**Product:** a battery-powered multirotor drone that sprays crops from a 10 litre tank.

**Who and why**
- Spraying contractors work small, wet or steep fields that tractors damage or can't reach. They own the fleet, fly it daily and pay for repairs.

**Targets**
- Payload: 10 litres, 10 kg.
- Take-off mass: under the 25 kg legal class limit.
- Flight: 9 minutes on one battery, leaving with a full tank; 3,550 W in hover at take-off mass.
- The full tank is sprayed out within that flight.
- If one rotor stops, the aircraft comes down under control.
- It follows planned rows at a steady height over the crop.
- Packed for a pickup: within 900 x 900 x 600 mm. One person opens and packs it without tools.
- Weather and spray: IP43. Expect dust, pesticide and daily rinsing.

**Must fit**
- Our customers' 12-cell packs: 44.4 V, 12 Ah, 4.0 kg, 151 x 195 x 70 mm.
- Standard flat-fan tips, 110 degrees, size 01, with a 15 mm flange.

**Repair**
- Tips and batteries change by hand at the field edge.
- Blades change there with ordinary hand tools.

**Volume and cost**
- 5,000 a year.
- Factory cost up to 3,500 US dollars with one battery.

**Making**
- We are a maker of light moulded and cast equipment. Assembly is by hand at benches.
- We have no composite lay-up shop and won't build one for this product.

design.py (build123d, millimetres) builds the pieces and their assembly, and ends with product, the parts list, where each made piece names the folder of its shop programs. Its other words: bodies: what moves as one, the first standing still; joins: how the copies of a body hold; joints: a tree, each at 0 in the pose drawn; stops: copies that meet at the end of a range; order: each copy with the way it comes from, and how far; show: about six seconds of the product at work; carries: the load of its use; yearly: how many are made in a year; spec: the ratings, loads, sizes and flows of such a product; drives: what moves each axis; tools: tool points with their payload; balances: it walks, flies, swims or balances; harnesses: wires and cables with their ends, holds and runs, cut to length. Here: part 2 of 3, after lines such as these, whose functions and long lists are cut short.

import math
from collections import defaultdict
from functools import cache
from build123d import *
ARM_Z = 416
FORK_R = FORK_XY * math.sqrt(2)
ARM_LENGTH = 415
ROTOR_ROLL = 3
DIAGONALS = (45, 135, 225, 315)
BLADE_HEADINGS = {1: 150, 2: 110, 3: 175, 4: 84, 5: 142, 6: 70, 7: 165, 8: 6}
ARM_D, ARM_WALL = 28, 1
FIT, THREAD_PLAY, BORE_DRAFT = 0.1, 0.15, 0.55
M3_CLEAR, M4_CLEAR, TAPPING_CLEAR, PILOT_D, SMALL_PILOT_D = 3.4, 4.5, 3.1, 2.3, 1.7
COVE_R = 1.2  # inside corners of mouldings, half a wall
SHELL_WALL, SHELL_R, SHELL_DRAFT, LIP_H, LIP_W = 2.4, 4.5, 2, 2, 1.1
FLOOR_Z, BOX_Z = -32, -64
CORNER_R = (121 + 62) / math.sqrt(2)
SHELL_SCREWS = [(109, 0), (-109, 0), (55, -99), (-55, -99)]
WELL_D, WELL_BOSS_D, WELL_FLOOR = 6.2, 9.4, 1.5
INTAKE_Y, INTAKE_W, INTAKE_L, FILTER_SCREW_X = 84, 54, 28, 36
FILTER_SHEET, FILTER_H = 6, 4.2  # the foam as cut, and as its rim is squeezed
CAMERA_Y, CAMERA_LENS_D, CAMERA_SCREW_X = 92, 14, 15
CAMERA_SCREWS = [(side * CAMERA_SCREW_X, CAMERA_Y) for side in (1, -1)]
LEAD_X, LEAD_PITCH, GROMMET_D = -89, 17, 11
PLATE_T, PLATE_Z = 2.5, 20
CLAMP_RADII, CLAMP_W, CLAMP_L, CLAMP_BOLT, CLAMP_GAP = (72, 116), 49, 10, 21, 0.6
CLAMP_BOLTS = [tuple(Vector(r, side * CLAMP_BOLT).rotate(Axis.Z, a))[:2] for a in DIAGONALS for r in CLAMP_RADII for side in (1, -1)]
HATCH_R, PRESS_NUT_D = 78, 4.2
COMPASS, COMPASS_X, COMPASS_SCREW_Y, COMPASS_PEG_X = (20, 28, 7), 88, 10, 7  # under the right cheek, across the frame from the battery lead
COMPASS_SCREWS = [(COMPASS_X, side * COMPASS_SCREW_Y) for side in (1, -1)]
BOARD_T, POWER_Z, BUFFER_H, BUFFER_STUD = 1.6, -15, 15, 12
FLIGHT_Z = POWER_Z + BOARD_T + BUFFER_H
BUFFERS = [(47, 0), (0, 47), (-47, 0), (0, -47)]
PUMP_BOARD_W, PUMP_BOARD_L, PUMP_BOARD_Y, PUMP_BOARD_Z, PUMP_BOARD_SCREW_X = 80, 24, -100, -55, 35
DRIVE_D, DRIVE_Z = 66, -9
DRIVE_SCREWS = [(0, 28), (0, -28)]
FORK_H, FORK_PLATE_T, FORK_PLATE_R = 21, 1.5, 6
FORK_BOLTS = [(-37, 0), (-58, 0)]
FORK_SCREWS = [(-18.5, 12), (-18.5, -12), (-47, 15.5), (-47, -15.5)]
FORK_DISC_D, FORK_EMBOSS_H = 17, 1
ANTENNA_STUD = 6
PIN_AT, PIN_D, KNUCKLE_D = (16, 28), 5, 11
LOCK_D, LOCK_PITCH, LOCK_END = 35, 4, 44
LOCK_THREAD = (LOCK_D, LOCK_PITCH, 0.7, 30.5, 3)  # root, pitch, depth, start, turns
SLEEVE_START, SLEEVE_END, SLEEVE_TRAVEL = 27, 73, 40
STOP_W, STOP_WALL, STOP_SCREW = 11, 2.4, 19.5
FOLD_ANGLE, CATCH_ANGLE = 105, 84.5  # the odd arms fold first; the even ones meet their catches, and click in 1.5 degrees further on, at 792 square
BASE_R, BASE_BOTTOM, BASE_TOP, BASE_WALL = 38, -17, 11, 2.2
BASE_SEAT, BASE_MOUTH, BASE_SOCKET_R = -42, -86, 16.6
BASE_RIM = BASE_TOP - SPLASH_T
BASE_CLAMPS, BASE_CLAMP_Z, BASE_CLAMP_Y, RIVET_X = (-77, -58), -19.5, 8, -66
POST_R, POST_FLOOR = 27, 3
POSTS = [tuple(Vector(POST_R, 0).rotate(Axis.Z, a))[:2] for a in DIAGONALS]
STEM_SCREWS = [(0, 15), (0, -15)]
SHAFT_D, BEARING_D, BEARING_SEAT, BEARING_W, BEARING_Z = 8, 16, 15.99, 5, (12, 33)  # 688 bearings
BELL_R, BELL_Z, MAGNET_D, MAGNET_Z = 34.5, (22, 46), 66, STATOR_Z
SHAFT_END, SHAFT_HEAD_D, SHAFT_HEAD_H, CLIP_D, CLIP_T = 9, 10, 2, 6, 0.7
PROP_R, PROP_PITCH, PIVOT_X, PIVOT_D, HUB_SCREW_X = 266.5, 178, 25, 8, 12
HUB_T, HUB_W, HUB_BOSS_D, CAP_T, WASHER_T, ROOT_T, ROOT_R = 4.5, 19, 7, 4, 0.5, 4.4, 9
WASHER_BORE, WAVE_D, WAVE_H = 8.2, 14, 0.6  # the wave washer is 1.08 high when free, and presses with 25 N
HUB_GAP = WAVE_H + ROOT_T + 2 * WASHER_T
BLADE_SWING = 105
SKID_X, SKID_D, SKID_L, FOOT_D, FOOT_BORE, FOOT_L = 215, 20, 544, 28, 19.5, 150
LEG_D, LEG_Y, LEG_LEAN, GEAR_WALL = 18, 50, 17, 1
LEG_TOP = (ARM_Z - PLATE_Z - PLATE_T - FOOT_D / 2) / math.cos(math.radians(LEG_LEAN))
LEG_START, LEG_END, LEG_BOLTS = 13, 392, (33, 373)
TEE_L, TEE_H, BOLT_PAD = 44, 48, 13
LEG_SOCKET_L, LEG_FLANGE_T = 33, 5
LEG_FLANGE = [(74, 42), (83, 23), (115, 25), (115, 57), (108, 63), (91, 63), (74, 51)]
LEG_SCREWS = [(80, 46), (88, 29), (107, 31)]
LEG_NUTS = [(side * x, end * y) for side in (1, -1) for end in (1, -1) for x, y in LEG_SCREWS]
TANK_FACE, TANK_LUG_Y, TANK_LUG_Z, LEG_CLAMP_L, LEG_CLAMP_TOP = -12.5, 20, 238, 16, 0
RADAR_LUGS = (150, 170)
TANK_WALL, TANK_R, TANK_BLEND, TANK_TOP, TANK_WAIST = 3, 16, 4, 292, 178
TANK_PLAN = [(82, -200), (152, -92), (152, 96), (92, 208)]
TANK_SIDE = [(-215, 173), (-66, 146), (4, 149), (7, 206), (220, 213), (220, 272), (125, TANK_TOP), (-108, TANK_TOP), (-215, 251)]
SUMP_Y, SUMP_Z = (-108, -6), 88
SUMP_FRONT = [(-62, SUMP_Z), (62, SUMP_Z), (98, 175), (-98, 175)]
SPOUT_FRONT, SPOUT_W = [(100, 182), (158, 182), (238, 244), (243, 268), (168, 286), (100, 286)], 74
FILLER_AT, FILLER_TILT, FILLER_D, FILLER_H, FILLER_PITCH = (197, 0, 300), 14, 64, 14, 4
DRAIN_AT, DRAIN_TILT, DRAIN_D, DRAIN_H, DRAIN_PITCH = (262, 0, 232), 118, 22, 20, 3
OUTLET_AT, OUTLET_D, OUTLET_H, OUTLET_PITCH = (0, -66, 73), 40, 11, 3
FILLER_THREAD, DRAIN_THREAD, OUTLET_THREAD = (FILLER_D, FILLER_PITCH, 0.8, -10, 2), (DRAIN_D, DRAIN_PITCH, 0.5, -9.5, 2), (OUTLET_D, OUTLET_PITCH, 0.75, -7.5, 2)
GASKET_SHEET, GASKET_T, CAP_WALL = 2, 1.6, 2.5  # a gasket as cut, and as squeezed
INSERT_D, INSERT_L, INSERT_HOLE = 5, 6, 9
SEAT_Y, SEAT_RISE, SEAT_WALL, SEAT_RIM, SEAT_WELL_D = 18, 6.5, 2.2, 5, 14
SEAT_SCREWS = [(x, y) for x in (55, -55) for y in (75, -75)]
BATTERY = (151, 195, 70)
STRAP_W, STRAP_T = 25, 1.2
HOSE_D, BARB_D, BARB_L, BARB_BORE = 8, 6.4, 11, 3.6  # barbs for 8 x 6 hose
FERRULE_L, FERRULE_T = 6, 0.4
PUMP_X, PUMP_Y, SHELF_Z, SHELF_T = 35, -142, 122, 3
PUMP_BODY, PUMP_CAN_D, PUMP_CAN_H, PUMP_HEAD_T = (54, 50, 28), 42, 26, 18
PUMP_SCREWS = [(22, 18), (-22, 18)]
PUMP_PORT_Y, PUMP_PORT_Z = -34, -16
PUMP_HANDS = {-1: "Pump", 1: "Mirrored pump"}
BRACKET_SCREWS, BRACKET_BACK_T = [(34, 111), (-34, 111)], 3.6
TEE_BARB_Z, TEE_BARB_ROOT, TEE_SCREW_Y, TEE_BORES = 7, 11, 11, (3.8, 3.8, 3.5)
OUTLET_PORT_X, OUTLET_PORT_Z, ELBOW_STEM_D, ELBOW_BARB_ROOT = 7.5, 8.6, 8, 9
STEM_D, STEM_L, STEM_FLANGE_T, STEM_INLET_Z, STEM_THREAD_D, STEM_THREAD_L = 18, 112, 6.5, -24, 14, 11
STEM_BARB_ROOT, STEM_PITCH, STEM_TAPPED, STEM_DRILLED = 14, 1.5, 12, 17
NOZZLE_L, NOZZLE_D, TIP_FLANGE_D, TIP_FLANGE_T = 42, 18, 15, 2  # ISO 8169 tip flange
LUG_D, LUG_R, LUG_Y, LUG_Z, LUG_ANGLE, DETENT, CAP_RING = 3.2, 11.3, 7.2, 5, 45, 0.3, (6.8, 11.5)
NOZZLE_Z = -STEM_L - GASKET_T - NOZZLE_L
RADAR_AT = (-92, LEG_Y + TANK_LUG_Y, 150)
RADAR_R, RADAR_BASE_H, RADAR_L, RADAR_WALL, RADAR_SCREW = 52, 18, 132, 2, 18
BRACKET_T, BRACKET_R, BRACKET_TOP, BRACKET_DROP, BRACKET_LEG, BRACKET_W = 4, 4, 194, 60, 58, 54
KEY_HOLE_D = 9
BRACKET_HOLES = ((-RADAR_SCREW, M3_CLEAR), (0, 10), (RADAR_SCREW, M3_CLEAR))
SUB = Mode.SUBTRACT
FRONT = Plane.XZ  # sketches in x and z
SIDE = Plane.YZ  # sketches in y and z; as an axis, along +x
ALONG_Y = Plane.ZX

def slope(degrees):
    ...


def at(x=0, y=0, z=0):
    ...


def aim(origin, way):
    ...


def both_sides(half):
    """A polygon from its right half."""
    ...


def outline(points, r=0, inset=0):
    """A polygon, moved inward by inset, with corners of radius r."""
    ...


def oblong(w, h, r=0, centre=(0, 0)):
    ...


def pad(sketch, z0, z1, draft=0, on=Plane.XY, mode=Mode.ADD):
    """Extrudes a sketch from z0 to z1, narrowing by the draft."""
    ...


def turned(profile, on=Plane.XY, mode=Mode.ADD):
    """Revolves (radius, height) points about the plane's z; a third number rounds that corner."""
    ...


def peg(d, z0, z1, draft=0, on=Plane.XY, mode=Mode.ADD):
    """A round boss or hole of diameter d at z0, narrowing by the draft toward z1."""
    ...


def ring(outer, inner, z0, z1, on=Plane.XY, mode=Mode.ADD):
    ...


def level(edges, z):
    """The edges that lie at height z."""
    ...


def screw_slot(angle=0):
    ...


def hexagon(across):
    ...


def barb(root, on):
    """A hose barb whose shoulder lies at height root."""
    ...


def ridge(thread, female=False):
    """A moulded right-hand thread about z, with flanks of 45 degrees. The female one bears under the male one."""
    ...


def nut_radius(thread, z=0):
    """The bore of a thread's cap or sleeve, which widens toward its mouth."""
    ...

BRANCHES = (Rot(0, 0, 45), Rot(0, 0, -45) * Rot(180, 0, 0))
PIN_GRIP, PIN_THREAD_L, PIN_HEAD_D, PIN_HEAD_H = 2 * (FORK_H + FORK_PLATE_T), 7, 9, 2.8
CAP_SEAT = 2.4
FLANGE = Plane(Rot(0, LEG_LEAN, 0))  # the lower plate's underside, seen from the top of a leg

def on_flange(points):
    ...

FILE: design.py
@cache
def make_leg_socket(drilled=True):
    """The origin is where the leg's axis meets the lower plate."""
    bolt = aim((0, 0, LEG_BOLTS[1] - LEG_TOP), (1, 0, 0))
    drop = LEG_FLANGE_T / math.cos(math.radians(LEG_LEAN))
    with BuildPart() as socket:
        loft([FLANGE * outline(on_flange(LEG_FLANGE), 4), Pos(0, 0, -drop) * (FLANGE * outline(on_flange(LEG_FLANGE), 3.8, 0.2))])
        peg(LEG_D + 6.4, 4, -LEG_SOCKET_L, 1.2)
        pad(oblong(2 * BOLT_PAD + 0.8, 8.6, 1.5), 4, -LEG_SOCKET_L, 1)
        split(bisect_by=FLANGE, keep=Keep.BOTTOM)
        peg(LEG_D + FIT, LEG_END - LEG_TOP, -LEG_SOCKET_L, mode=SUB)
        if drilled:
            peg(3.2, -15, 15, on=bolt, mode=SUB)
            for point in on_flange(LEG_SCREWS):
                peg(M3_CLEAR, 1, -LEG_FLANGE_T - 1, on=Plane(FLANGE.location * Pos(*point)), mode=SUB)
    return socket.part


def make_mirrored_leg_socket(drilled=True):
    with BuildPart() as socket:
        mirror(make_leg_socket(drilled), about=Plane.XZ)
    return socket.part


def make_leg_clamp(drilled=True):
    """One screw draws the slit shut and holds the tank, or the radar's bracket."""
    with BuildSketch() as section:
        Circle(LEG_D / 2 + 3.3)
        add(outline([(TANK_FACE, 0), (LEG_CLAMP_TOP, 0), (LEG_CLAMP_TOP, TANK_LUG_Y + 7), (TANK_FACE, TANK_LUG_Y + 7)], 1.5))
    with BuildPart() as clamp:
        pad(section.sketch, 0, LEG_CLAMP_L / 2, 0.8)
        peg(LEG_D, 0, LEG_CLAMP_L / 2, -BORE_DRAFT, mode=SUB)
        pad(oblong(1.8, 30, 0, (-5.75, 20)), LEG_CLAMP_L / 2, 0, 0.8, mode=SUB)
        mirror(about=Plane.XY)
        if drilled:
            peg(M4_CLEAR, TANK_FACE - 1, LEG_CLAMP_TOP + 1, on=aim((0, TANK_LUG_Y, 0), (1, 0, 0)), mode=SUB)
    return clamp.part


# ---------------------------------------------------------------- tank and spray system

GEARS = [Rot(0, 0, turn) * Pos(SKID_X, 0, FOOT_D / 2) * Rot(0, -LEG_LEAN, 0) for turn in (0, 180)]
FILLER = Pos(FILLER_AT) * Rot(0, FILLER_TILT, 0)
DRAIN = Pos(DRAIN_AT) * Rot(0, DRAIN_TILT, 0)
OUTLET = Pos(OUTLET_AT) * Rot(180, 0, 0)
NECKS = [(FILLER, FILLER_THREAD, 45), (DRAIN, DRAIN_THREAD, 55), (OUTLET, OUTLET_THREAD, 25)]


def on_slope(x, y):
    """A place on the tank's front or rear slope; its y runs uphill."""
    (y0, z0), (y1, z1) = TANK_SIDE[5:7] if y > 0 else TANK_SIDE[:6:-1]
    rate = (z1 - z0) / (y1 - y0)
    return Pos(x, y, z0 + rate * (y - y0)) * Rot(math.degrees(math.atan(rate)), 0, 0) * Rot(0, 0, 180 * (y > 0))


TANK_LUGS = [gear * Pos(TANK_FACE, side * (LEG_Y + TANK_LUG_Y), TANK_LUG_Z) * Rot(0, 90, 0) for gear in GEARS for side in (1, -1)]
SEAT_INSERTS = [Pos(x, SEAT_Y + y, TANK_TOP) for x, y in SEAT_SCREWS]
BRACKET_INSERTS = [Pos(x, SUMP_Y[0], z) * Rot(90, 0, 0) for x, z in BRACKET_SCREWS]
TEE_INSERTS = [on_slope(-52, -160), on_slope(-52, 165)]
CLIP_INSERT = on_slope(8, -176)
INSERTS = [*TANK_LUGS, *SEAT_INSERTS, *BRACKET_INSERTS, *TEE_INSERTS, CLIP_INSERT]


@cache
def tank_form(inset=0):
    """The tank with its necks shut, made smaller by inset. Its sides lean with the legs, and all floors fall to the sump."""
    side_x = lambda z: SKID_X - (z - FOOT_D / 2) * slope(LEG_LEAN) + TANK_FACE / math.cos(math.radians(LEG_LEAN))
    front = both_sides([(112, 130), (side_x(TANK_WAIST), TANK_WAIST), (side_x(TANK_TOP + 20), TANK_TOP + 20)])
    with BuildSketch() as side:
        add(outline(TANK_SIDE, inset=inset))
        fillet(side.vertices().sort_by_distance((*TANK_SIDE[3], 0))[0], TANK_R + inset)
    blend_ends = [Vector(0, *tuple(corner)[:2]) for corner in side.edges().filter_by(GeomType.CIRCLE).vertices()]
    with BuildPart() as main:
        pad(outline(both_sides(TANK_PLAN), inset=inset), 100, 320)
        pad(outline(front, inset=inset), -250, 250, on=FRONT, mode=Mode.INTERSECT)
        pad(side.sketch, -200, 200, on=SIDE, mode=Mode.INTERSECT)
        fillet([edge for edge in main.edges() if all((edge.center() - end).length > 0.1 for end in blend_ends)], TANK_R - inset)
    with BuildPart() as sump:
        pad(outline(SUMP_FRONT, inset=inset), -SUMP_Y[1] + inset, -SUMP_Y[0] - inset, on=FRONT)
        fillet(sump.edges(), TANK_R - 2 - inset)
    with BuildPart() as spout:
        pad(outline(SPOUT_FRONT, inset=inset), inset - SPOUT_W / 2, SPOUT_W / 2 - inset, on=FRONT)
        fillet(spout.edges(), TANK_R - inset)
    with BuildPart() as form:
        add(main.part)
        for part in (sump.part, spout.part):
            add(part)
            fillet(form.edges(Select.NEW), TANK_BLEND + inset)
        for place, thread, length in NECKS:
            peg(thread[0] - 2 * inset, -inset, -length, on=Plane(place))
            fillet(form.edges(Select.NEW), TANK_BLEND / 2 + inset)
            if not inset:
                add([place * turn for turn in ridge(thread)])
        for place in INSERTS:
            r, floor = INSERT_D / 2 + inset, -INSERT_HOLE - inset
            turned([(0, 1), (r, 1), (r, floor, inset) if inset else (r, floor), (0, floor)], Plane(place), SUB)
    return form.part


def make_tank():
    with BuildPart() as tank:
        add(tank_form())
        add(tank_form(TANK_WALL), mode=SUB)
        for place, thread, _ in NECKS:
            peg(thread[0] - 2 * TANK_WALL, 1, -TANK_WALL - 1, on=Plane(place), mode=SUB)
    return tank.part


def cap_bore(thread, height):
    """From the gasket's seat to the mouth."""
    lead_in = thread[3] - 0.9 * thread[1]
    return [(nut_radius(thread), GASKET_T), (nut_radius(thread), 0), (nut_radius(thread, -1.3), -1.2), (nut_radius(thread, lead_in), lead_in), (nut_radius(thread, -height) + FIT, -height)]


def cap_skirt(thread, height, ribs):
    """A ribbed screw cap for a neck that ends at z = 0."""
    r, top = nut_radius(thread), GASKET_T + CAP_WALL
    turned([(0, GASKET_T), (r - 2.9, GASKET_T), (r - 2.4, GASKET_T - 0.15), (r - 1.9, GASKET_T), *cap_bore(thread, height), (r + CAP_WALL + 0.4, -height), (r + CAP_WALL - 0.2, top, 1.5), (0, top)])
    add(ridge(thread, female=True))
    rib = peg(3.2, -height, GASKET_T, 1, at(r + CAP_WALL), Mode.PRIVATE)
    add([Rot(0, 0, 360 * k / ribs) * rib for k in range(ribs)])


def make_filler_cap():
    top = GASKET_T + CAP_WALL
    with BuildPart() as cap:
        cap_skirt(FILLER_THREAD, FILLER_H, 12)
        turned([(FILLER_D / 2 + 2, -FILLER_H), (47, -FILLER_H), (46.95, 2.6 - FILLER_H), (FILLER_D / 2 + 2, 2.6 - FILLER_H)])
        peg(3, 0, top, mode=SUB)  # for the vent valve
    return cap.part


def make_drain_cap():
    """What is left in the tank is poured out here."""
    with BuildPart() as cap:
        cap_skirt(DRAIN_THREAD, DRAIN_H, 8)
    return cap.part


def make_outlet_cap():
    """z points down. An elbow for each pump snaps into it."""
    with BuildPart() as cap:
        cap_skirt(OUTLET_THREAD, OUTLET_H, 12)
        for side in (1, -1):
            peg(12.6, GASKET_T, OUTLET_PORT_Z, 1, at(side * OUTLET_PORT_X))
            peg(ELBOW_STEM_D, GASKET_T, OUTLET_PORT_Z, -0.7, at(side * OUTLET_PORT_X), SUB)
    return cap.part


def washer(outer, inner, t):
    with BuildPart() as part:
        ring(outer, inner, 0, t)
    return part.part


GASKETS = {"filler": (FILLER_D + 1.6, FILLER_D - 10), "drain": (DRAIN_D + 1, DRAIN_D - 10), "outlet": (OUTLET_D + 1.5, OUTLET_D - 12), "nozzle": (NOZZLE_D - 0.4, TIP_FLANGE_D - 3), "stem": (STEM_D + 3, STEM_THREAD_D)}


def make_filler_gasket():
    return washer(*GASKETS["filler"], GASKET_SHEET)


def make_drain_gasket():
    return washer(*GASKETS["drain"], GASKET_SHEET)


def make_outlet_gasket():
    return washer(*GASKETS["outlet"], GASKET_SHEET)


def make_stem_gasket():
    return washer(*GASKETS["stem"], GASKET_SHEET)


def make_nozzle_gasket():
    """60 Shore A. It bears on the rim of the tip's flange, so that fingers can turn the cap."""
    return washer(*GASKETS["nozzle"], GASKET_SHEET)


SEAT_SIZE = (BATTERY[0] + 2 * SEAT_WALL + 1, BATTERY[1] + 2 * SEAT_WALL + 1)
SEAT_R = COVE_R + SEAT_WALL


def make_battery_seat():
    """A tray on four feet; the strap passes under it. Its slots point to the middle, which keeps it centred on any tank."""
    under, top = SEAT_RISE - SEAT_WALL, SEAT_RISE + SEAT_RIM
    with BuildPart() as seat:
        pad(oblong(*SEAT_SIZE, 8), top, under, 1)
        fillet(level(seat.edges(), under), SEAT_R)
        pad(oblong(BATTERY[0] + 1, BATTERY[1] + 1, 6), top, SEAT_RISE, 1, mode=SUB)
        fillet(level(seat.edges(), SEAT_RISE), COVE_R)
        for x, y in SEAT_SCREWS:
            peg(SEAT_WELL_D + 2 * SEAT_WALL, under + 1, 0, 5, at(x, y))
            fillet(seat.edges(Select.NEW), COVE_R)
            peg(SEAT_WELL_D, SEAT_RISE, SEAT_WALL, 5, at(x, y), SUB)
            fillet(level(seat.edges(Select.LAST), SEAT_WALL), COVE_R)
            pad(screw_slot(math.degrees(math.atan2(y, x))), 0, SEAT_WALL, on=at(x, y), mode=SUB)
        for y in (-66, -36, 36, 66):
            pad(oblong(80, 18, 6, (0, y)), SEAT_RISE, under, 1, mode=SUB)
    return seat.part


def make_battery_strap():
    low, high = SEAT_RISE - SEAT_WALL, SEAT_RISE + BATTERY[2]
    loop = both_sides([(SEAT_SIZE[0] / 2, low), (SEAT_SIZE[0] / 2, SEAT_RISE + SEAT_RIM), (BATTERY[0] / 2, high)])
    with BuildSketch() as inside:
        add(outline(loop))
        fillet(inside.vertices().group_by(Axis.Y)[0], SEAT_R)
    with BuildSketch() as outside:
        offset(inside.sketch, STRAP_T)
    with BuildPart() as strap:
        pad(outside.sketch, -STRAP_W / 2, STRAP_W / 2, on=FRONT)
        pad(inside.sketch, -STRAP_W, STRAP_W, on=FRONT, mode=SUB)
    return strap.part


def bracket_screw_ways():
    """A hole places the pump bracket on the sump, and a slot keeps it level."""
    first, second = (Plane((x, 0, z - SHELF_Z), x_dir=(1, 0, 0), z_dir=(0, 1, 0)) for x, z in BRACKET_SCREWS)
    with BuildPart() as ways:
        peg(M4_CLEAR, -BRACKET_BACK_T, 1, -1, first)
        pad(screw_slot(), -BRACKET_BACK_T, 1, -1, second)
    return ways.part


def make_pump_bracket():
    """The origin lies on the sump's rear wall, level with the shelf's underside. The pumps hang under the shelf."""
    half, reach, y = PUMP_X + 31, 80, PUMP_Y - SUMP_Y[0]
    plan = both_sides([(half - 12, -reach), (half, 12 - reach), (half, 0)])
    with BuildPart() as bracket:
        pad(outline(plan, 3), 0, SHELF_T + 5, 1)
        pad(outline(plan, 1.5, 2.6), SHELF_T + 5, SHELF_T, 1, mode=SUB)
        fillet(level(bracket.edges(), SHELF_T), COVE_R)
        pad(oblong(2 * half - 36, BRACKET_BACK_T, 0, (0, -BRACKET_BACK_T / 2)), 0, -19, 0.6)
        fillet(bracket.edges().sort_by_distance((0, -BRACKET_BACK_T, 0))[0], SHELF_T / 2)
        loft([oblong(2.6, 22, 0, (0, -12)), at(0, 0, -18) * oblong(2, 3, 0, (0, -2.6))])
        for side in (1, -1):
            peg(PUMP_CAN_D + 1, 0, SHELF_T, -1, at(side * PUMP_X, y), SUB)
            for dx, dy in PUMP_SCREWS:
                peg(7, SHELF_T, 10, 1, at(side * PUMP_X + dx, y + dy))
                peg(PILOT_D + 0.1, 10, 0, 0.7, at(side * PUMP_X + dx, y + dy), SUB)
        add(bracket_screw_ways(), mode=SUB)
    return bracket.part


TEE_WAYS = [aim((0, -TEE_SCREW_Y, TEE_BARB_Z), way) for way in ((1, 0, 0), (-1, 0, 0), (0, -1, 0))]


def make_hose_tee():
    """The origin is under its screw."""
    with BuildPart() as tee:
        for z in (0, TEE_BARB_Z + 5.2):
            peg(10.4, TEE_BARB_Z, z, 1, at(0, -TEE_SCREW_Y))
        for z in (0, TEE_BARB_Z + 2):
            peg(10, TEE_BARB_Z, z, 1)
            pad(oblong(3, 6, 0, (0, -TEE_SCREW_Y / 2)), TEE_BARB_Z, z, 1)
        for way in TEE_WAYS:
            barb(TEE_BARB_ROOT, way)
        for way, bore in zip(TEE_WAYS, TEE_BORES):
            peg(bore, TEE_BARB_ROOT + BARB_L, 0, BORE_DRAFT, way, SUB)
        peg(6, 0, 2, 2, at(0, -TEE_SCREW_Y), SUB)
        for z in (0, TEE_BARB_Z + 2):
            peg(M4_CLEAR, TEE_BARB_Z, z, -1, mode=SUB)
    return tee.part


CLIP_WAYS, CLIP_H, LEAD_D, CLIP_GRIP = (-18, -10, 10, 18), 7, 4.2, 3.9


def make_cable_clip():
    """A comb that holds four leads on the tank."""
    with BuildPart() as clip:
        pad(oblong(47, 4, 1), 0, CLIP_H, 1)
        peg(10, 0, CLIP_H - 2, 1)
        peg(8.4, CLIP_H - 2, CLIP_H, -1, mode=SUB)
        peg(M4_CLEAR, 0, CLIP_H, mode=SUB)
        for x in CLIP_WAYS:
            pad(outline([(x - LEAD_D / 2 - 0.3, -3), (x + LEAD_D / 2 + 0.3, -3), (x + LEAD_D / 2, CLIP_GRIP), (x - LEAD_D / 2, CLIP_GRIP)], 1.9), -3, 3, on=FRONT, mode=SUB)
    return clip.part


STEM_INLET = aim((0, 0, STEM_INLET_Z), (-1, 0, 0))


def stem_bore():
    return [(0, -STEM_FLANGE_T), (4.6, -STEM_FLANGE_T), (5.7, -STEM_L), (0, -STEM_L)]


def stem_pockets():
    return [pad(oblong(5, 19, 2.4, (side * 4.7, 0)), 0, 3 - STEM_FLANGE_T, 1, mode=Mode.PRIVATE) for side in (1, -1)]


def make_nozzle_stem(drilled=True):
    """A pipe that hangs from z = 0; the hose feeds it from inboard."""
    with BuildPart() as stem:
        pad(outline([(-13, 0), (-5, -20), (5, -20), (13, 0), (5, 20), (-5, 20)], 3), 0, -STEM_FLANGE_T - 1)
        pad(outline([(0, -STEM_FLANGE_T - 0.15), (30, 0.15 - STEM_FLANGE_T), (0, -20), (-30, 0.15 - STEM_FLANGE_T)]), -15, 15, on=SIDE, mode=SUB)
        turned([(0, -1), (STEM_D / 2 - 1, -1), (STEM_D / 2, -STEM_L), (0, -STEM_L)])
        barb(STEM_BARB_ROOT, STEM_INLET)
        turned(stem_bore(), mode=SUB)
        add(stem_pockets(), mode=SUB)
        if drilled:
            r = (STEM_THREAD_D - STEM_PITCH) / 2
            turned([(0, 0), (r, 0), (r, STEM_DRILLED), (0, STEM_DRILLED + r * slope(31))], at(0, 0, -STEM_L), SUB)
            peg(STEM_THREAD_D, -STEM_L, STEM_TAPPED - STEM_L, mode=SUB)
        peg(BARB_BORE + 0.2, STEM_BARB_ROOT + BARB_L, 0, BORE_DRAFT, STEM_INLET, SUB)
        for x, y in STEM_SCREWS:
            peg(3.2, 0, -STEM_FLANGE_T - 1, on=at(x, y), mode=SUB)
    return stem.part


def bayonet_window(side):
    """From the lug's entry, where the gasket is still free, a ramp draws the cap up to the ledge."""
    ledge, free = LUG_Z + LUG_D / 2 - DETENT, LUG_Z + LUG_D / 2 + GASKET_SHEET - GASKET_T
    ramp = [(-LUG_Y - LUG_D / 2, ledge), (-LUG_Y - LUG_D / 2, free), (LUG_D / 2 - LUG_Y, free), (LUG_Y - LUG_D, ledge)]
    with BuildPart() as window:
        pad(outline([(0, 0), (45 * side, -45 * slope(61)), (45 * side, 45 * slope(61))]), ledge - LUG_D - 0.3, ledge)
        pad(oblong(40, LUG_D, 0, (25 * side, LUG_Y * side)), ledge, ledge + DETENT)
        pad(outline([(side * y, z) for y, z in ramp]), 5 * side, 45 * side, on=SIDE)
    return window.part


def make_nozzle_cap():
    """A quarter-turn cap. The valve body ends at z = 0; gasket and tip lie under it, and the gasket presses the lugs into their detents."""
    r, seat, (under, top) = NOZZLE_D / 2, -GASKET_T - TIP_FLANGE_T, CAP_RING
    with BuildPart() as cap:
        turned([(5.3, seat), (r, seat), (r + 0.15, top), (r + 4.8, top), (r + 4.8, under), (r + 2.4, under), (r + 2, seat - 2.2, 1.5), (5.3, seat - 2.2)])
        for side in (1, -1):
            pad(oblong(2.6, 6, 1, (0, side * (r + 4))), top, seat, 1)
            add(bayonet_window(side), mode=SUB)
        pad(oblong(2 * LUG_R + 0.7, LUG_D + 0.6), top, LUG_Z, 1, Plane.XY.rotated((0, 0, LUG_ANGLE - 90)), SUB)
    return cap.part


# ---------------------------------------------------------------- radar


def make_radar_base():
    r, h, w = RADAR_R, RADAR_BASE_H, RADAR_WALL
    with BuildPart() as base:
        turned([(3, 0), (29, 0, 2), (30, h - 6, 1), (r - 0.2, h - 6, 2), (r, h), (r - w, h), (r - w - 0.1, h + 2), (r - w - 1.2, h + 2), (r - w - 1.4, h - 3.6, 1), (27.8, h - 3.6, 2), (26.8, 2.5, 1), (3, 2.5)])
        for side in (1, -1):
            peg(M3_CLEAR, 0, 3, on=at(0, side * RADAR_SCREW), mode=SUB)
    return base.part


def make_radome():
    r, w = RADAR_R, RADAR_WALL
    tip = r - (RADAR_L - RADAR_BASE_H) * slope(1.2)
    with BuildPart() as dome:
        turned([(r, RADAR_BASE_H), (tip, RADAR_L, 10), (21, RADAR_L), (20, RADAR_L - 0.6), (0, RADAR_L - 0.6), (0, RADAR_L - w - 0.3), (tip - w, RADAR_L - w - 0.3, 8), (r - w, RADAR_BASE_H)])
    return dome.part


def bracket_corners():
    """The outer face of the radar's bracket in x and z, from the radar over the top to the leg."""
    leg_x = -(SKID_X - (BRACKET_TOP - FOOT_D / 2) * slope(LEG_LEAN) + TANK_FACE / math.cos(math.radians(LEG_LEAN))) - RADAR_AT[0]
    top = BRACKET_TOP - RADAR_AT[2]
    lean = math.radians(LEG_LEAN)
    return [(0, top - BRACKET_DROP), (0, top), (leg_x, top), (leg_x - BRACKET_LEG * math.sin(lean), top - BRACKET_LEG * math.cos(lean))]


RADAR_BOLTS = [GEARS[1] * Pos(TANK_FACE, -RADAR_AT[1], z) * Rot(0, 90, 0) for z in RADAR_LUGS]
KEY_HOLES = [RADAR_BOLTS[0] * Pos(3.4, side * RADAR_SCREW) for side in (1, -1)]  # in line with the radar's screws


def make_radar_bracket():
    """The origin is the middle of the radar's mounting face."""
    with BuildSketch() as section:
        with BuildLine():
            FilletPolyline(*bracket_corners(), radius=BRACKET_R + BRACKET_T)
            offset(amount=BRACKET_T, side=Side.LEFT)
        make_face()
    with BuildPart() as bracket:
        extrude(FRONT * section.sketch, BRACKET_W / 2, both=True)
        for y, d in BRACKET_HOLES:
            peg(d, -5, 1, on=aim((0, y, 0), (1, 0, 0)), mode=SUB)
        for d, places in ((M4_CLEAR, RADAR_BOLTS), (KEY_HOLE_D, KEY_HOLES)):
            for place in places:
                peg(d, -5, 1, on=Plane(Pos(RADAR_AT).inverse() * place), mode=SUB)
    return bracket.part


# ---------------------------------------------------------------- bought units


def make_scanner_motor():
    with BuildPart() as motor:
        turned([(0, -4), (2.9, -4), (2.9, 2.5), (24, 2.5), (24, 26), (4.05, 26), (4.05, 12), (0, 12)])
        for side in (1, -1):
            peg(3, 2.5, 10, on=at(0, side * RADAR_SCREW), mode=SUB)
    return motor.part


def make_scanner_antenna():
    with BuildPart() as antenna:
        turned([(0, 12), (4, 12), (4, 27), (30, 27), (30, 30), (0, 30)])
        pad(oblong(80, 12, 2), 30, RADAR_L - 14)
    return antenna.part


def make_pump():
    """The origin is the middle of the face under the motor. The head looks aft; its valves let in at -x and out at +x."""
    w, l, h = PUMP_BODY
    face = -l / 2 - PUMP_HEAD_T
    with BuildPart() as pump:
        pad(oblong(w, l, 3), 0, -4)
        pad(oblong(w - 20, l, 4), 0, -h)
        pad(oblong(w, PUMP_HEAD_T, 3, (0, face + PUMP_HEAD_T / 2)), 0, -h - 4)
        turned([(0, 0), (PUMP_CAN_D / 2, 0), (PUMP_CAN_D / 2, PUMP_CAN_H - 3), (PUMP_CAN_D / 2 - 3, PUMP_CAN_H), (0, PUMP_CAN_H)])
        for x, z in ((-20, -7), (20, -7), (-20, -26), (0, -26), (20, -26)):
            peg(5.5, 0, 1.8, 15, aim((x, face, z), (0, -1, 0)))
        turned([(0, -h), (3.05, -h), (3.05, -19), (11, -19), (11, -9), (3.05, -9), (3.05, 3), (18, 3), (18, 21), (0, 21)], mode=SUB)
        for side in (1, -1):
            peg(ELBOW_STEM_D, w / 2 - 8, w / 2, on=aim((0, PUMP_PORT_Y, PUMP_PORT_Z), (side, 0, 0)), mode=SUB)
        for x, y in PUMP_SCREWS:
            peg(3.2, 0, -4, on=at(x, y), mode=SUB)
    return pump.part


def make_mirrored_pump():
    """The other hand, for the right side: both pumps draw at their outer ports and deliver to the meter between them."""
    with BuildPart() as pump:
        mirror(make_pump(), about=Plane.YZ)
    return pump.part


def make_pump_rotor():
    """Armature, shaft and eccentric"""
    with BuildPart() as rotor:
        turned([(0, -PUMP_BODY[2]), (3, -PUMP_BODY[2]), (3, 4), (17, 4), (17, 20), (0, 20)])
        peg(17, -17, -11, on=at(1.5))
    return rotor.part


METER_OUTLETS = [(-16, 8, -22), (-16, -6, -22)]


def make_flow_meter():
    """The origin lies between the pumps' ports."""
    gap = PUMP_X - PUMP_BODY[0] / 2
    with BuildPart() as meter:
        pad(oblong(2 * gap, 16, 2), 8, -17)
        pad(oblong(26, 32, 4, (0, 1)), -16.5, -29)
        peg(ELBOW_STEM_D, -gap - 7, gap + 7, on=SIDE)
        for x, y, z in METER_OUTLETS:
            barb(-x, aim((0, y, z), (-1, 0, 0)))
    return meter.part


ELBOW_WAY = aim((0, 0, 7), (1, 0, 0))


def make_hose_elbow():
    """Its stem points to -z, its barb to +x."""
    with BuildPart() as elbow:
        turned([(0, -7), (ELBOW_STEM_D / 2, -7), (ELBOW_STEM_D / 2, 0), (6, 0), (6, 13, 2), (0, 13)])
        barb(ELBOW_BARB_ROOT, ELBOW_WAY)
        peg(5, -7, 10, mode=SUB)
        peg(BARB_BORE, 0, ELBOW_BARB_ROOT + BARB_L, on=ELBOW_WAY, mode=SUB)
    return elbow.part


def make_tank_elbow():
    """The same elbow, with a barb that snaps behind the cap. The O-ring on its stem is not drawn"""
    r = ELBOW_STEM_D / 2
    with BuildPart() as elbow:
        add(make_hose_elbow())
        turned([(2.5, -7), (r + 0.35, -7), (r - 0.4, -9.5), (2.5, -9.5)])
    return elbow.part


def make_hose_ferrule():
    """As crimped: its lip grips the barb's shank, and its sleeve the hose."""
    r, shank = HOSE_D / 2, BARB_D / 2 - 0.2
    with BuildPart() as ferrule:
        turned([(shank, 0), (r + FERRULE_T, 0), (r + FERRULE_T, FERRULE_L), (r, FERRULE_L), (r, FERRULE_T), (shank, FERRULE_T)])
    return ferrule.part


def make_wave_washer():
    """Drawn flat at its working height"""
    return washer(WAVE_D, WASHER_BORE, WAVE_H)


def make_nozzle_valve():
    """Diaphragm check valve with a bleed knob. Its shoulder lies at z = 0."""
    inboard = aim((0, 0, -20), (-1, 0, 0))
    with BuildPart() as valve:
        turned([(0, STEM_THREAD_L), (STEM_THREAD_D / 2, STEM_THREAD_L), (STEM_THREAD_D / 2, 0), (10.5, 0), (10.5, -11), (NOZZLE_D / 2 - FIT, -13), (NOZZLE_D / 2 - FIT, -NOZZLE_L), (0, -NOZZLE_L)])
        peg(LUG_D, -LUG_R, LUG_R, on=aim((0, 0, LUG_Z - NOZZLE_L), Vector(1, 0).rotate(Axis.Z, LUG_ANGLE)))
        turned([(0, 0), (7, 0), (7, 16), (13, 16), (13, 36, 2), (7.5, 36), (7.5, 47, 2), (0, 47)], inboard)
        turned([(0, -20), (4, -20), (4, -4), (6.5, -4), (6.5, 4, 1.5), (0, 4)], at(-26))
        peg(8, STEM_THREAD_L, -NOZZLE_L, mode=SUB)
    return valve.part


def make_spray_tip():
    with BuildPart() as tip:
        turned([(3, 0), (TIP_FLANGE_D / 2, 0), (TIP_FLANGE_D / 2, -TIP_FLANGE_T), (5.1, -TIP_FLANGE_T), (5.1, -16, 2.5), (0.45, -16), (0.45, -12), (3, -10)])
        pad(outline([(0, -13.5), (1.2, -17), (-1.2, -17)]), -6, 6, on=SIDE, mode=SUB)
    return tip.part


def make_strainer():
    """A mesh thimble that stands in the outlet's gasket"""
    r = GASKETS["outlet"][1] / 2
    with BuildPart() as strainer:
        turned([(r - 2, GASKET_T), (r, GASKET_T), (r, 0), (r + 1.5, 0), (r + 1.5, -1), (r - 1, -1), (r - 3, -26), (0, -26), (0, -25.4), (r - 3.6, -25.4)])
        for z in (-6, -13, -20):
            for way in (SIDE, ALONG_Y):
                peg(5, -r, r, on=aim((0, 0, z), way.z_dir), mode=SUB)
    return strainer.part


def make_vent_valve():
    top = GASKET_T + CAP_WALL
    with BuildPart() as valve:
        turned([(0.5, GASKET_T - 3), (2.2, GASKET_T), (1.5, GASKET_T), (1.5, top), (6, top), (5, top + 2), (0.5, top + 2)])
    return valve.part


BATTERY_SOCKET = (-58, -BATTERY[1] / 2 - 4, 24)


def make_battery():
    w, l, h = BATTERY
    with BuildPart() as battery:
        pad(oblong(w, l, 7), 0, h)
        chamfer(battery.edges().group_by(Axis.Z)[-1], 2)
        chamfer(level(battery.edges(), 0), 1)
        for y in (-70, -50, -30, 30, 50, 70):
            for side in (1, -1):
                pad(oblong(3, 8, 0, (side * w / 2, y)), 16, h - 10, mode=SUB)
        with Locations(Vector(BATTERY_SOCKET) + (0, 3, 0)):
            Box(24, 6, 13)
    return battery.part

def make_camera():
    """The origin lies on the lens axis, over the two screws."""
    with BuildPart() as camera:
        pad(oblong(2 * CAMERA_SCREW_X + 8, 12, 2), -PLATE_Z, 5 - PLATE_Z)
        pad(oblong(22, 18, 2), -PLATE_Z, 11)
        peg(CAMERA_LENS_D, 0, 21, on=ALONG_Y)
        for side in (1, -1):
            peg(3, -PLATE_Z, 5 - PLATE_Z, on=at(side * CAMERA_SCREW_X), mode=SUB)
    return camera.part


def make_compass():
    """The origin is the middle of its mounting face. Two pegs line it up with the frame"""
    (w, l, h), r = COMPASS, (M3_CLEAR - FIT) / 2
    with BuildPart() as compass:
        pad(oblong(w, l, 3), 0, h)
        for side in (1, -1):
            peg(3, 0, 5, on=at(0, side * COMPASS_SCREW_Y), mode=SUB)
            turned([(0, 0), (r, 0), (r, -1.5), (r - 0.7, -2.2), (0, -2.2)], at(side * COMPASS_PEG_X))
    return compass.part


def make_rtk_antenna():
    with BuildPart() as antenna:
        turned([(0, -5), (ANTENNA_STUD / 2, -5), (ANTENNA_STUD / 2, 0), (8.5, 0), (8.5, 6), (11.5, 9), (11.5, 36), (12.5, 38), (12, 80, 3), (0, 80)])
    return antenna.part


def make_radio_antenna():
    with BuildPart() as antenna:
        turned([(0, -5), (ANTENNA_STUD / 2, -5), (ANTENNA_STUD / 2, 0), (6.5, 0), (6.5, 16), (5, 19), (4.5, 100, 3), (0, 100)])
    return antenna.part


def make_board_damper():
    """Rubber mount, M3 stud below and M3 hole above."""
    with BuildPart() as damper:
        turned([(0, -BUFFER_STUD), (1.5, -BUFFER_STUD), (1.5, 0), (4, 0), (4, BUFFER_H), (1.5, BUFFER_H), (1.5, BUFFER_H - 6), (0, BUFFER_H - 6)])
    return damper.part


def make_frame_standoff():
    with BuildPart() as standoff:
        pad(hexagon(5.5), -PLATE_Z, PLATE_Z)
        for way in (1, -1):
            peg(3, way * PLATE_Z, way * (PLATE_Z - 9), mode=SUB)
    return standoff.part


def make_lead_grommet():
    r = GROMMET_D / 2
    with BuildPart() as grommet:
        turned([(3.7, -1.5), (r + 2, -1.5), (r + 2, 0), (r, 0), (r, SHELL_WALL), (r + 2, SHELL_WALL), (r + 2, SHELL_WALL + 1.5), (3.7, SHELL_WALL + 1.5)])
    return grommet.part


def make_arm_rivet():
    grip = BASE_SOCKET_R - ARM_D / 2 + ARM_WALL + 0.25
    with BuildPart() as rivet:
        turned([(0.8, 1), (2.2, 1), (3.2, 0), (1.6, 0), (1.6, -grip), (2.3, -grip), (2, -grip - 1.8), (0.8, -grip - 1.8)])
    return rivet.part


def make_press_nut():
    with BuildPart() as part:
        turned([(1.5, -0.9), (PRESS_NUT_D / 2, -0.9), (PRESS_NUT_D / 2, 0), (3.15, 0), (3.15, 1.5), (1.5, 1.5)])
    return part.part


def make_insert():
    with BuildPart() as part:
        ring(INSERT_D, 4, -INSERT_L, 0)
    return part.part


def make_shaft_clip():
    with BuildPart() as clip:
        ring(12, CLIP_D, 0, CLIP_T)
        pad(outline([(0, -2.6), (7, -3.4), (7, 3.4), (0, 2.6)]), 0, CLIP_T, mode=SUB)
    return clip.part


# head diameter, head height, diameter of its top, socket
HEADS = {"ISO4762 M3": (5.5, 3, 5, 2.5), "ISO4762 M4": (7, 4, 6.4, 3), "ISO7380 M3": (5.7, 1.65, 3, 2), "ISO7380 M4": (7.6, 2.2, 3.8, 2.5), "TAPPING 2.9": (5.5, 2.4, 3.6, 2), "TAPPING 2.2": (4.2, 1.8, 2.8, 1.5)}
# across flats, height of the hexagon, whole height
NUTS = {"ISO10511 M3": (5.5, 2.4, 4), "ISO10511 M4": (7, 3.2, 5), "ISO4035 M6": (10, 3.2, 3.2)}


def screw(standard):
    kind, length = standard.split("x")
    d, (head, high, top, key) = float(kind.split()[1].lstrip("M")), HEADS[kind]
    tip, point = -float(length), 0.8 * d if "TAPPING" in kind else 0.12 * d
    with BuildPart() as part:
        turned([(0, tip), (max(d / 2 - point, 0.3), tip), (d / 2, tip + point), (d / 2, 0), (head / 2, 0), (head / 2, high - (head - top) * 0.4), (top / 2, high), (0, high)])
        pad(hexagon(key), 0.4 * high, high, mode=SUB)
    return part.part


def nut(standard):
    across, flats, high = NUTS[standard]
    with BuildPart() as part:
        pad(hexagon(across), 0, flats)
        peg(across - 0.4, 0, high)
        Hole(float(standard.split("M")[-1]) / 2)
    return part.part


# ---------------------------------------------------------------- where each copy sits, and how it gets there

UP, DOWN, OUTWARD, INWARD = (0, 0, 1), (0, 0, -1), (1, 0, 0), (-1, 0, 0)
FLIP, TO_X = Rot(180, 0, 0), Rot(0, 90, 0)
BODY = Pos(0, 0, ARM_Z)
FORKS = [BODY * Rot(0, 0, angle) * Pos(FORK_R, 0, 0) for angle in DIAGONALS]
ANTENNA_FORKS = (1, 3)
ROTORS = range(1, 9)  # anticlockwise from front right; the odd ones spin anticlockwise
PLACES, BODIES = defaultdict(list), defaultdict(list, frame=[])
ORDER, JOINS, JOINTS, STOPS, DRIVES = [], [], [], [], []


def spot(place, *point):
    return [round(v, 3) for v in (place * Pos(*point)).position]


def way(place, direction):
    return [round(v, 6) for v in (place * Pos(direction)).position - place.position]


def put(piece, place, body="frame"):
    PLACES[piece].append(place)
    BODIES[body].append(f"{piece}-{len(PLACES[piece])}")
    return BODIES[body][-1]


def fit_all(steps, piece, places, source=UP, travel=30, body="frame"):
    """One step of the order; source is the way the copies come from, in their own frame."""
    names = [put(piece, place, body) for place in places]
    steps.append({"put": names, "from": way(places[0], source), "travel": travel})
    return names


def fit(steps, piece, place, source=UP, travel=30, body="frame"):
    return fit_all(steps, piece, [place], source, travel, body)[0]


def fit_group(steps, name, group, source, travel):
    steps += [{"group": name, "steps": group}, {"put": ["@" + name], "from": source, "travel": travel}]


def screwed(steps, place, thread, onward=10):
    """The last step's piece comes along z, and is then turned onto a moulded thread."""
    _, pitch, _, _, turns = thread
    steps[-1] = {"put": steps[-1]["put"], "lead": pitch, "at": spot(place, 0, 0, 0), "path": [way(place, (0, 0, length)) for length in (pitch * (turns + 2), onward)]}


def joint(name, kind, on, place, axis=UP, **more):
    JOINTS.append({"name": name, "type": kind, "on": on, "moves": name, "at": spot(place, 0, 0, 0), "axis": way(place, axis), **more})


def arm_heading(n):
    return (n + 1) // 2 * 90


def fork_of(n):
    return n // 2 % 4


def arm_place(n):
    return FORKS[fork_of(n)] * BRANCHES[n % 2 == 0]


def upright(n):
    """The arm's frame with z up, whichever way it folds."""
    return Pos(FORKS[fork_of(n)].position) * Rot(0, 0, arm_heading(n))


def motor_place(n):
    return upright(n) * Pos(ARM_LENGTH, 0, 0) * Rot(ROTOR_ROLL if n % 2 else -ROTOR_ROLL, 0, 0)


def lay_out_frame():
    under, over = -PLATE_Z - PLATE_T, PLATE_Z + PLATE_T
    plate = fit(ORDER, "Lower plate", BODY * Pos(0, 0, under))
    for places in ([BODY * Pos(x, y, -PLATE_Z) for x, y in LEG_NUTS], [BODY * Pos(x, y, under) * FLIP for x, y in BUFFERS]):
        JOINS.extend([name, plate, "press"] for name in fit_all(ORDER, "Press nut", places))  # broaching nuts, whose knurled shanks cut into the laminate
    fit_all(ORDER, "Board spacer", [BODY * Pos(x, y, -PLATE_Z) for x, y in BUFFERS])
    fit(ORDER, "Power board", BODY * Pos(0, 0, POWER_Z))
    fit_all(ORDER, "Board damper", [BODY * Pos(x, y, POWER_Z + BOARD_T) for x, y in BUFFERS])
    fit(ORDER, "Camera", BODY * Pos(0, CAMERA_Y, 0))
    fit_all(ORDER, "Camera screw", [BODY * Pos(x, y, under) * FLIP for x, y in CAMERA_SCREWS])
    clamps = [BODY * Rot(0, 0, angle) * Pos(r, 0, 0) * SIDE.location for angle in DIAGONALS for r in CLAMP_RADII]
    fit_all(ORDER, "Tube clamp", [place * Rot(0, 0, 180) for place in clamps], (0, -1, 0), 40)
    fit_all(ORDER, "Fixed tube", FORKS, travel=40)
    fit_all(ORDER, "Tube clamp", clamps, (0, 1, 0))
    fit_all(ORDER, "Frame standoff", [BODY * Pos(x, y, 0) for x, y in SHELL_SCREWS], travel=45)
    group = []
    fit(group, "Upper plate", BODY * Pos(0, 0, PLATE_Z))
    fit(group, "Compass", BODY * Pos(COMPASS_X, 0, over))
    fit_all(group, "Camera screw", [BODY * Pos(x, y, PLATE_Z) * FLIP for x, y in COMPASS_SCREWS])  # austenitic, so not magnetic
    fit_group(ORDER, "deck", group, UP, 30)
    fit_all(ORDER, "Clamp bolt", [BODY * Pos(x, y, over) for x, y in CLAMP_BOLTS], travel=55)
    fit_all(ORDER, "M3 nut", [BODY * Pos(x, y, under) * FLIP for x, y in CLAMP_BOLTS])


def lay_out_fork(k):
    fork = FORKS[k]
    JOINS.append([fit(ORDER, "Tube collar", fork * Pos(CORNER_R - FORK_R, 0, 0) * TO_X, travel=265), f"Fixed tube-{k + 1}", "press"])
    JOINS.append([fit(ORDER, "Fork", fork, OUTWARD, 50), f"Fixed tube-{k + 1}", "glue"])
    for side, antenna in ((fork, "RTK antenna"), (fork * FLIP, "Radio antenna")):
        face = side * Pos(0, 0, FORK_H)
        if k in ANTENNA_FORKS:
            group = []
            fit(group, "Antenna plate", face)
            fit(group, antenna, face * Pos(0, 0, FORK_PLATE_T + FORK_EMBOSS_H))
            fit(group, "Antenna nut", face * Pos(0, 0, FORK_EMBOSS_H) * FLIP)
            fit_group(ORDER, f"{antenna} {k}", group, way(side, UP), 30)
        else:
            fit(ORDER, "Fork plate", face)
        fit_all(ORDER, "Short tapping screw", [face * Pos(x, y, FORK_PLATE_T) for x, y in FORK_SCREWS])
    fit_all(ORDER, "Fork bolt", [fork * Pos(x, y, PIN_GRIP / 2) for x, y in FORK_BOLTS], travel=90)
    fit_all(ORDER, "M4 nut", [fork * Pos(x, y, -PIN_GRIP / 2) * FLIP for x, y in FORK_BOLTS], travel=110)


UNDONE = 360 * SLEEVE_TRAVEL / LOCK_PITCH


def laid_back(n):
    """Both blades trail along their arm; an outer arm's are turned a little away from the inner one's."""
    return {f"rotor {n}": (arm_heading(n) + (90 if n % 2 else 84) - BLADE_HEADINGS[n]) % 360, f"blade {n}a": 90, f"blade {n}b": -90}


def lay_out_arm(n):
    arm, motor, fold, lock, fork = arm_place(n), motor_place(n), f"fold {n}", f"lock {n}", f"Fork-{fork_of(n) + 1}"
    group = []
    tube = fit(group, "Arm tube", motor, body=fold)
    JOINS.append([fit(group, "Hinge end", arm, INWARD, 40, fold), tube, "glue"])
    fit_group(ORDER, f"arm {n}", group, way(arm, OUTWARD), 60)
    pivot = Pos(spot(arm, *PIN_AT, 0))
    fit(ORDER, "Hinge pin", pivot * Pos(0, 0, PIN_GRIP / 2), travel=90)
    fit(ORDER, "M4 nut", pivot * Pos(0, 0, -PIN_GRIP / 2) * FLIP)
    sleeve = fit(ORDER, "Lock sleeve", arm * TO_X, body=lock)
    screwed(ORDER, arm * TO_X, LOCK_THREAD, 340)
    stop = upright(n) * Pos(SLEEVE_END + SLEEVE_TRAVEL + STOP_W / 2, 0, 0) * SIDE.location * Pos(0, 0, -STOP_W / 2)
    collar = fit(ORDER, "Catch collar" if n % 2 else "Stop collar", stop, UP, 270, fold)
    fit(ORDER, "Long tapping screw", stop * Pos(5, -STOP_SCREW, STOP_W / 2) * TO_X, body=fold)
    group = []
    base = fit(group, "Motor base", motor, body=fold)
    lens = fit(group, "Lamp lens", motor, OUTWARD, body=fold)
    fit(group, "Drive board", motor * Pos(0, 0, DRIVE_Z), body=fold)
    fit_all(group, "Board screw", [motor * Pos(x, y, DRIVE_Z + BOARD_T) for x, y in DRIVE_SCREWS], body=fold)
    fit_group(ORDER, f"base {n}", group, way(arm, OUTWARD), 50)
    fit(ORDER, "Arm rivet", motor * Pos(RIVET_X, 0, BASE_SOCKET_R), body=fold)
    fit_all(ORDER, "Base screw", [motor * Pos(x, BASE_CLAMP_Y, BASE_CLAMP_Z) * Rot(-90, 0, 0) for x in BASE_CLAMPS], body=fold)
    JOINS.extend([[collar, tube, "clamp"], [base, tube, "clamp"], [lens, base, "glue"]])
    ready = {lock: UNDONE} | laid_back(n) | laid_back(n + 1 if n % 2 else n - 1)  # the blades of both arms on this side
    joint(fold, "hinge", "frame", arm * Pos(*PIN_AT, 0), range=[0, FOLD_ANGLE], after=ready)
    joint(lock, "screw", fold, arm, OUTWARD, range=[0, UNDONE], pitch=LOCK_PITCH, comes_out=True)
    STOPS.extend([{"joint": fold, "at": 0, "between": [tube, fork]}, {"joint": lock, "at": UNDONE, "between": [sleeve, collar]}])


def rotor_place(n):
    return motor_place(n) * Rot(0, 0, BLADE_HEADINGS[n] - arm_heading(n))


def lay_out_motor(n):
    """The shaft is pressed through the upper bearing onto a tube that stands in the empty lower seat.
    The lower bearing follows, pushed on both rings, with the shaft's head and the foot's ring on the anvil."""
    motor, spun, fold, rotor = motor_place(n), rotor_place(n), f"fold {n}", f"rotor {n}"
    group, turning, closing = [], [], []
    foot = fit(group, "Motor foot", motor, body=fold)
    bell = fit(turning, "Motor bell", spun, body=rotor)
    magnets = fit(turning, "Magnet ring", spun, DOWN, body=rotor)
    shaft = fit(turning, "Motor shaft", spun, travel=45, body=rotor)
    for z, source, steps in zip(BEARING_Z, (DOWN, UP), (closing, group)):
        outer = fit(steps, "Bearing outer ring", motor * Pos(0, 0, z), source, body=fold)
        inner = put("Bearing inner ring", motor * Pos(0, 0, z), rotor)
        steps[-1]["put"].append(inner)
        JOINS.extend([[outer, foot, "press"], [inner, shaft, "press"]])  # the seat also has retaining compound; the shaft is ground to k5 and drawn nominal
    stator = fit(group, "Stator", motor, body=fold)
    fit_group(group, f"bell {n}", turning, way(motor, UP), 40)
    group += closing
    clip = fit(group, "Shaft clip", spun * Pos(0, 0, BEARING_Z[0] - CLIP_T), INWARD, 50, rotor)
    fit(group, "Splash plate", motor * Pos(0, 0, BASE_RIM), DOWN, body=fold)
    fit_group(ORDER, f"motor {n}", group, way(motor, UP), 30)
    fit_all(ORDER, "Motor screw", [motor * Pos(x, y, BASE_TOP - POST_FLOOR) * FLIP for x, y in POSTS], travel=45, body=fold)
    JOINS.extend([[stator, foot, "glue"], [magnets, bell, "glue"], [shaft, bell, "press"], [clip, shaft, "snap"]])
    joint(rotor, "hinge", fold, motor)
    DRIVES.append({"joint": rotor, "by": [stator, magnets], "rated": 0.9, "peak": 1.3, "speed": 4900 * 6, "brake": False})


def lay_out_propeller(n):
    """Its two blades are a pair, matched by weight to 0.03 g."""
    face, rotor = rotor_place(n) * Pos(0, 0, BELL_Z[1]), f"rotor {n}"
    hub = fit(ORDER, "Blade hub", face, body=rotor)
    for letter, turn in (("a", 0), ("b", 180)):
        post, name = face * Rot(0, 0, turn) * Pos(PIVOT_X, 0, HUB_T), f"blade {n}{letter}"
        fit(ORDER, "Wave washer", post, body=rotor)
        lower = fit(ORDER, "Blade washer", post * Pos(0, 0, WAVE_H), body=rotor)
        blade = fit(ORDER, "CCW blade" if n % 2 else "CW blade", post * Pos(0, 0, (HUB_GAP + WAVE_H) / 2), body=name)
        fit(ORDER, "Blade washer", post * Pos(0, 0, HUB_GAP - WASHER_T), body=rotor)
        joint(name, "hinge", rotor, post, range=[-BLADE_SWING, BLADE_SWING], holds_by=[lower, blade])
        STOPS.extend({"joint": name, "at": side * BLADE_SWING, "between": [blade, hub]} for side in (1, -1))
    cap = face * Pos(0, 0, HUB_T + HUB_GAP)
    fit(ORDER, "Hub cap", cap, body=rotor)
    fit_all(ORDER, "Hub screw", [cap * Pos(side * HUB_SCREW_X, 0, CAP_SEAT) for side in (1, -1)], body=rotor)


def lay_out_lower_shell():
    fit(ORDER, "Flight board", BODY * Pos(0, 0, FLIGHT_Z) * Rot(0, 0, 45))
    fit_all(ORDER, "Camera screw", [BODY * Pos(x, y, FLIGHT_Z + BOARD_T) for x, y in BUFFERS])
    group, intake = [], BODY * Pos(0, INTAKE_Y, FLOOR_Z)
    fit(group, "Lower shell", BODY)
    fit(group, "Pump board", BODY * Pos(0, PUMP_BOARD_Y, PUMP_BOARD_Z), travel=70)
    fit_all(group, "Board screw", [BODY * Pos(side * PUMP_BOARD_SCREW_X, PUMP_BOARD_Y, PUMP_BOARD_Z + BOARD_T) for side in (1, -1)], travel=70)
    fit_all(group, "Lead grommet", [BODY * Pos(LEAD_X, side * LEAD_PITCH / 2, FLOOR_Z + 1) for side in (1, -1)], DOWN, 45)
    fit(group, "Air filter", intake * Pos(0, 0, -FILTER_H), DOWN, 40)
    fit(group, "Filter cover", intake, DOWN, 40)
    fit_all(group, "Short tapping screw", [intake * Pos(side * FILTER_SCREW_X, 0, -2.5) * FLIP for side in (1, -1)], travel=45)
    fit_group(ORDER, "belly", group, DOWN, 60)
    fit_all(ORDER, "Shell screw", [BODY * Pos(x, y, -PLATE_Z - PLATE_T - WELL_FLOOR) * FLIP for x, y in SHELL_SCREWS], travel=60)


def lay_out_gear(k):
    gear, group = GEARS[k], []
    for side, piece in ((1, "Leg socket"), (-1, "Mirrored leg socket")):
        top = gear * Pos(0, side * LEG_Y, LEG_TOP)
        fit(ORDER, piece, top, tuple(-FLANGE.z_dir), 60)
        fit_all(ORDER, "Motor screw", [top * FLANGE.location * Pos(x, side * y, -LEG_FLANGE_T) * FLIP for x, y in on_flange(LEG_SCREWS)], travel=60)
    skid = fit(group, "Skid", gear)
    for side in (1, -1):
        line = gear * Pos(0, side * LEG_Y, 0)
        fit(group, "Skid tee", line, (0, side, 0), 260)
        leg = fit(group, "Leg", line, travel=40)
        for z in (0, LEG_BOLTS[0]):
            cross_bolt(group, line * Pos(0, 0, z))
        JOINS.append([fit(group, "Skid foot", gear * Pos(0, side * SKID_L / 2, 0) * Rot(-90 * side, 0, 0), travel=FOOT_L), skid, "press"])
        for z in [*RADAR_LUGS * (k == 1 and side == -1), TANK_LUG_Z]:
            JOINS.append([fit(group, "Leg clamp", line * Pos(0, 0, z) * Rot(90 - 90 * side, 0, 0), (0, 0, side), 260), leg, "clamp"])
    fit_group(ORDER, f"gear {k}", group, way(gear, DOWN), 350)
    for side in (1, -1):
        cross_bolt(ORDER, gear * Pos(0, side * LEG_Y, LEG_BOLTS[1]))


def cross_bolt(steps, centre):
    fit(steps, "Leg bolt", centre * TO_X * Pos(0, 0, BOLT_PAD), travel=40)
    fit(steps, "M3 nut", centre * TO_X * Pos(0, 0, -BOLT_PAD) * FLIP, travel=10)


OUTLET_PORTS = [OUTLET * Rot(0, 0, turn) * Pos(OUTLET_PORT_X, 0, OUTLET_PORT_Z) for turn in (180, 0)]


def lay_out_tank():
    group = []
    tank = fit(group, "Tank", Location())
    JOINS.extend([fit(group, "Insert", place, travel=15), tank, "press"] for place in INSERTS)  # knurled, and melted in
    fit(group, "Strainer", OUTLET, travel=40)
    fit(group, "Outlet gasket", OUTLET)
    cap = fit(group, "Outlet cap", OUTLET)
    screwed(group, OUTLET, OUTLET_THREAD)
    JOINS.extend([name, cap, "snap"] for name in fit_all(group, "Tank elbow", OUTLET_PORTS))
    fit(group, "Battery seat", Pos(0, SEAT_Y, TANK_TOP))
    fit_all(group, "Seat screw", [place * Pos(0, 0, SEAT_WALL) for place in SEAT_INSERTS])
    for place in TEE_INSERTS:
        fit(group, "Hose tee", place)
        fit(group, "Tee screw", place * Pos(0, 0, TEE_BARB_Z + 2))
    fit(group, "Pump bracket", Pos(0, SUMP_Y[0], SHELF_Z), (0, -1, 0), 100)
    fit_all(group, "Seat screw", [place * Pos(0, 0, 3.5) for place in BRACKET_INSERTS], travel=100)
    pair, ports = [], Pos(0, PUMP_Y + PUMP_PORT_Y, SHELF_Z + PUMP_PORT_Z)
    meter = fit(pair, "Flow meter", ports)
    for side, name in ((-1, "left pump"), (1, "right pump")):
        place = Pos(side * PUMP_X, PUMP_Y, SHELF_Z)
        pump, shaft = fit(pair, PUMP_HANDS[side], place, (side, 0, 0)), put(f"{PUMP_HANDS[side]} rotor", place, name)
        pair[-1]["put"].append(shaft)
        JOINS.extend([[meter, pump, "press"], [fit(pair, "Hose elbow", elbow_place(side)), pump, "press"]])  # push-in ports, each with a collet and an O-ring
        joint(name, "hinge", "frame", place)
        DRIVES.append({"joint": name, "by": [pump, shaft], "rated": 0.08, "peak": 0.2, "speed": 3000 * 6, "brake": False})
    fit_group(group, "pumps", pair, DOWN, 100)
    fit_all(group, "Long tapping screw", [Pos(side * PUMP_X + x, PUMP_Y + y, SHELF_Z - 4) * FLIP for side in (1, -1) for x, y in PUMP_SCREWS], travel=70)
    fit_group(ORDER, "tank", group, way(GEARS[1], INWARD), 400)


def elbow_place(side):
    return Plane((side * (PUMP_X + PUMP_BODY[0] / 2), PUMP_Y + PUMP_PORT_Y, SHELF_Z + PUMP_PORT_Z), x_dir=(0, 1, 0), z_dir=(side, 0, 0)).location


def bolt_lugs(piece, lugs):
    fit_all(ORDER, piece, [place * Pos(0, 0, LEG_CLAMP_TOP - TANK_FACE) for place in lugs])


def lay_out_radar():
    radar, group = Pos(RADAR_AT) * TO_X, []
    base = fit(group, "Radar base", radar)
    motor, antenna = fit(group, "Scanner motor", radar), put("Scanner antenna", radar, "radar")
    group[-1]["put"].append(antenna)
    fit(group, "Radar bracket", Pos(RADAR_AT), INWARD)
    fit_all(group, "Radar screw", [radar * Pos(0, side * RADAR_SCREW, -BRACKET_T) * FLIP for side in (1, -1)], travel=90)
    JOINS.extend([[motor, base, "glue"], [fit(group, "Radome", radar, travel=110), base, "weld"]])  # sealant round the holes, and an ultrasonic seam
    fit_group(ORDER, "radar", group, (0, 1, 0), 280)
    bolt_lugs("Radar bolt", RADAR_BOLTS)
    fit_all(ORDER, "M4 nut", [place * Pos(0, 0, -BRACKET_T) * FLIP for place in RADAR_BOLTS], travel=10)
    joint("radar", "hinge", "frame", radar)
    DRIVES.append({"joint": "radar", "by": [motor, antenna], "rated": 0.02, "peak": 0.05, "speed": 900 * 6, "brake": False})


NOZZLES = [n for n in ROTORS if arm_heading(n) % 180 == 0]


def stem_place(n):
    return motor_place(n) * Pos(0, 0, BASE_BOTTOM)


def lay_out_nozzle(n):
    top, fold = stem_place(n), f"fold {n}"
    fit(ORDER, "Nozzle stem", top, DOWN, body=fold)
    fit_all(ORDER, "Long tapping screw", [top * Pos(x, y, -STEM_FLANGE_T) * FLIP for x, y in STEM_SCREWS], travel=130, body=fold)
    shoulder, mouth = top * Pos(0, 0, -STEM_L - GASKET_T), top * Pos(0, 0, NOZZLE_Z)
    fit(ORDER, "Stem gasket", shoulder, DOWN, body=fold)
    valve = fit(ORDER, "Nozzle valve", shoulder, DOWN, body=fold)
    for piece in ("Nozzle gasket", "Spray tip"):
        fit(ORDER, piece, mouth * Pos(0, 0, -GASKET_T), DOWN, body=fold)
    JOINS.append([fit(ORDER, "Nozzle cap", mouth, DOWN, body=fold), valve, "snap"])  # a bayonet with detents
    ORDER[-1]["turn"] = {"at": spot(mouth, 0, 0, 0), "axis": way(mouth, UP), "angle": 90}
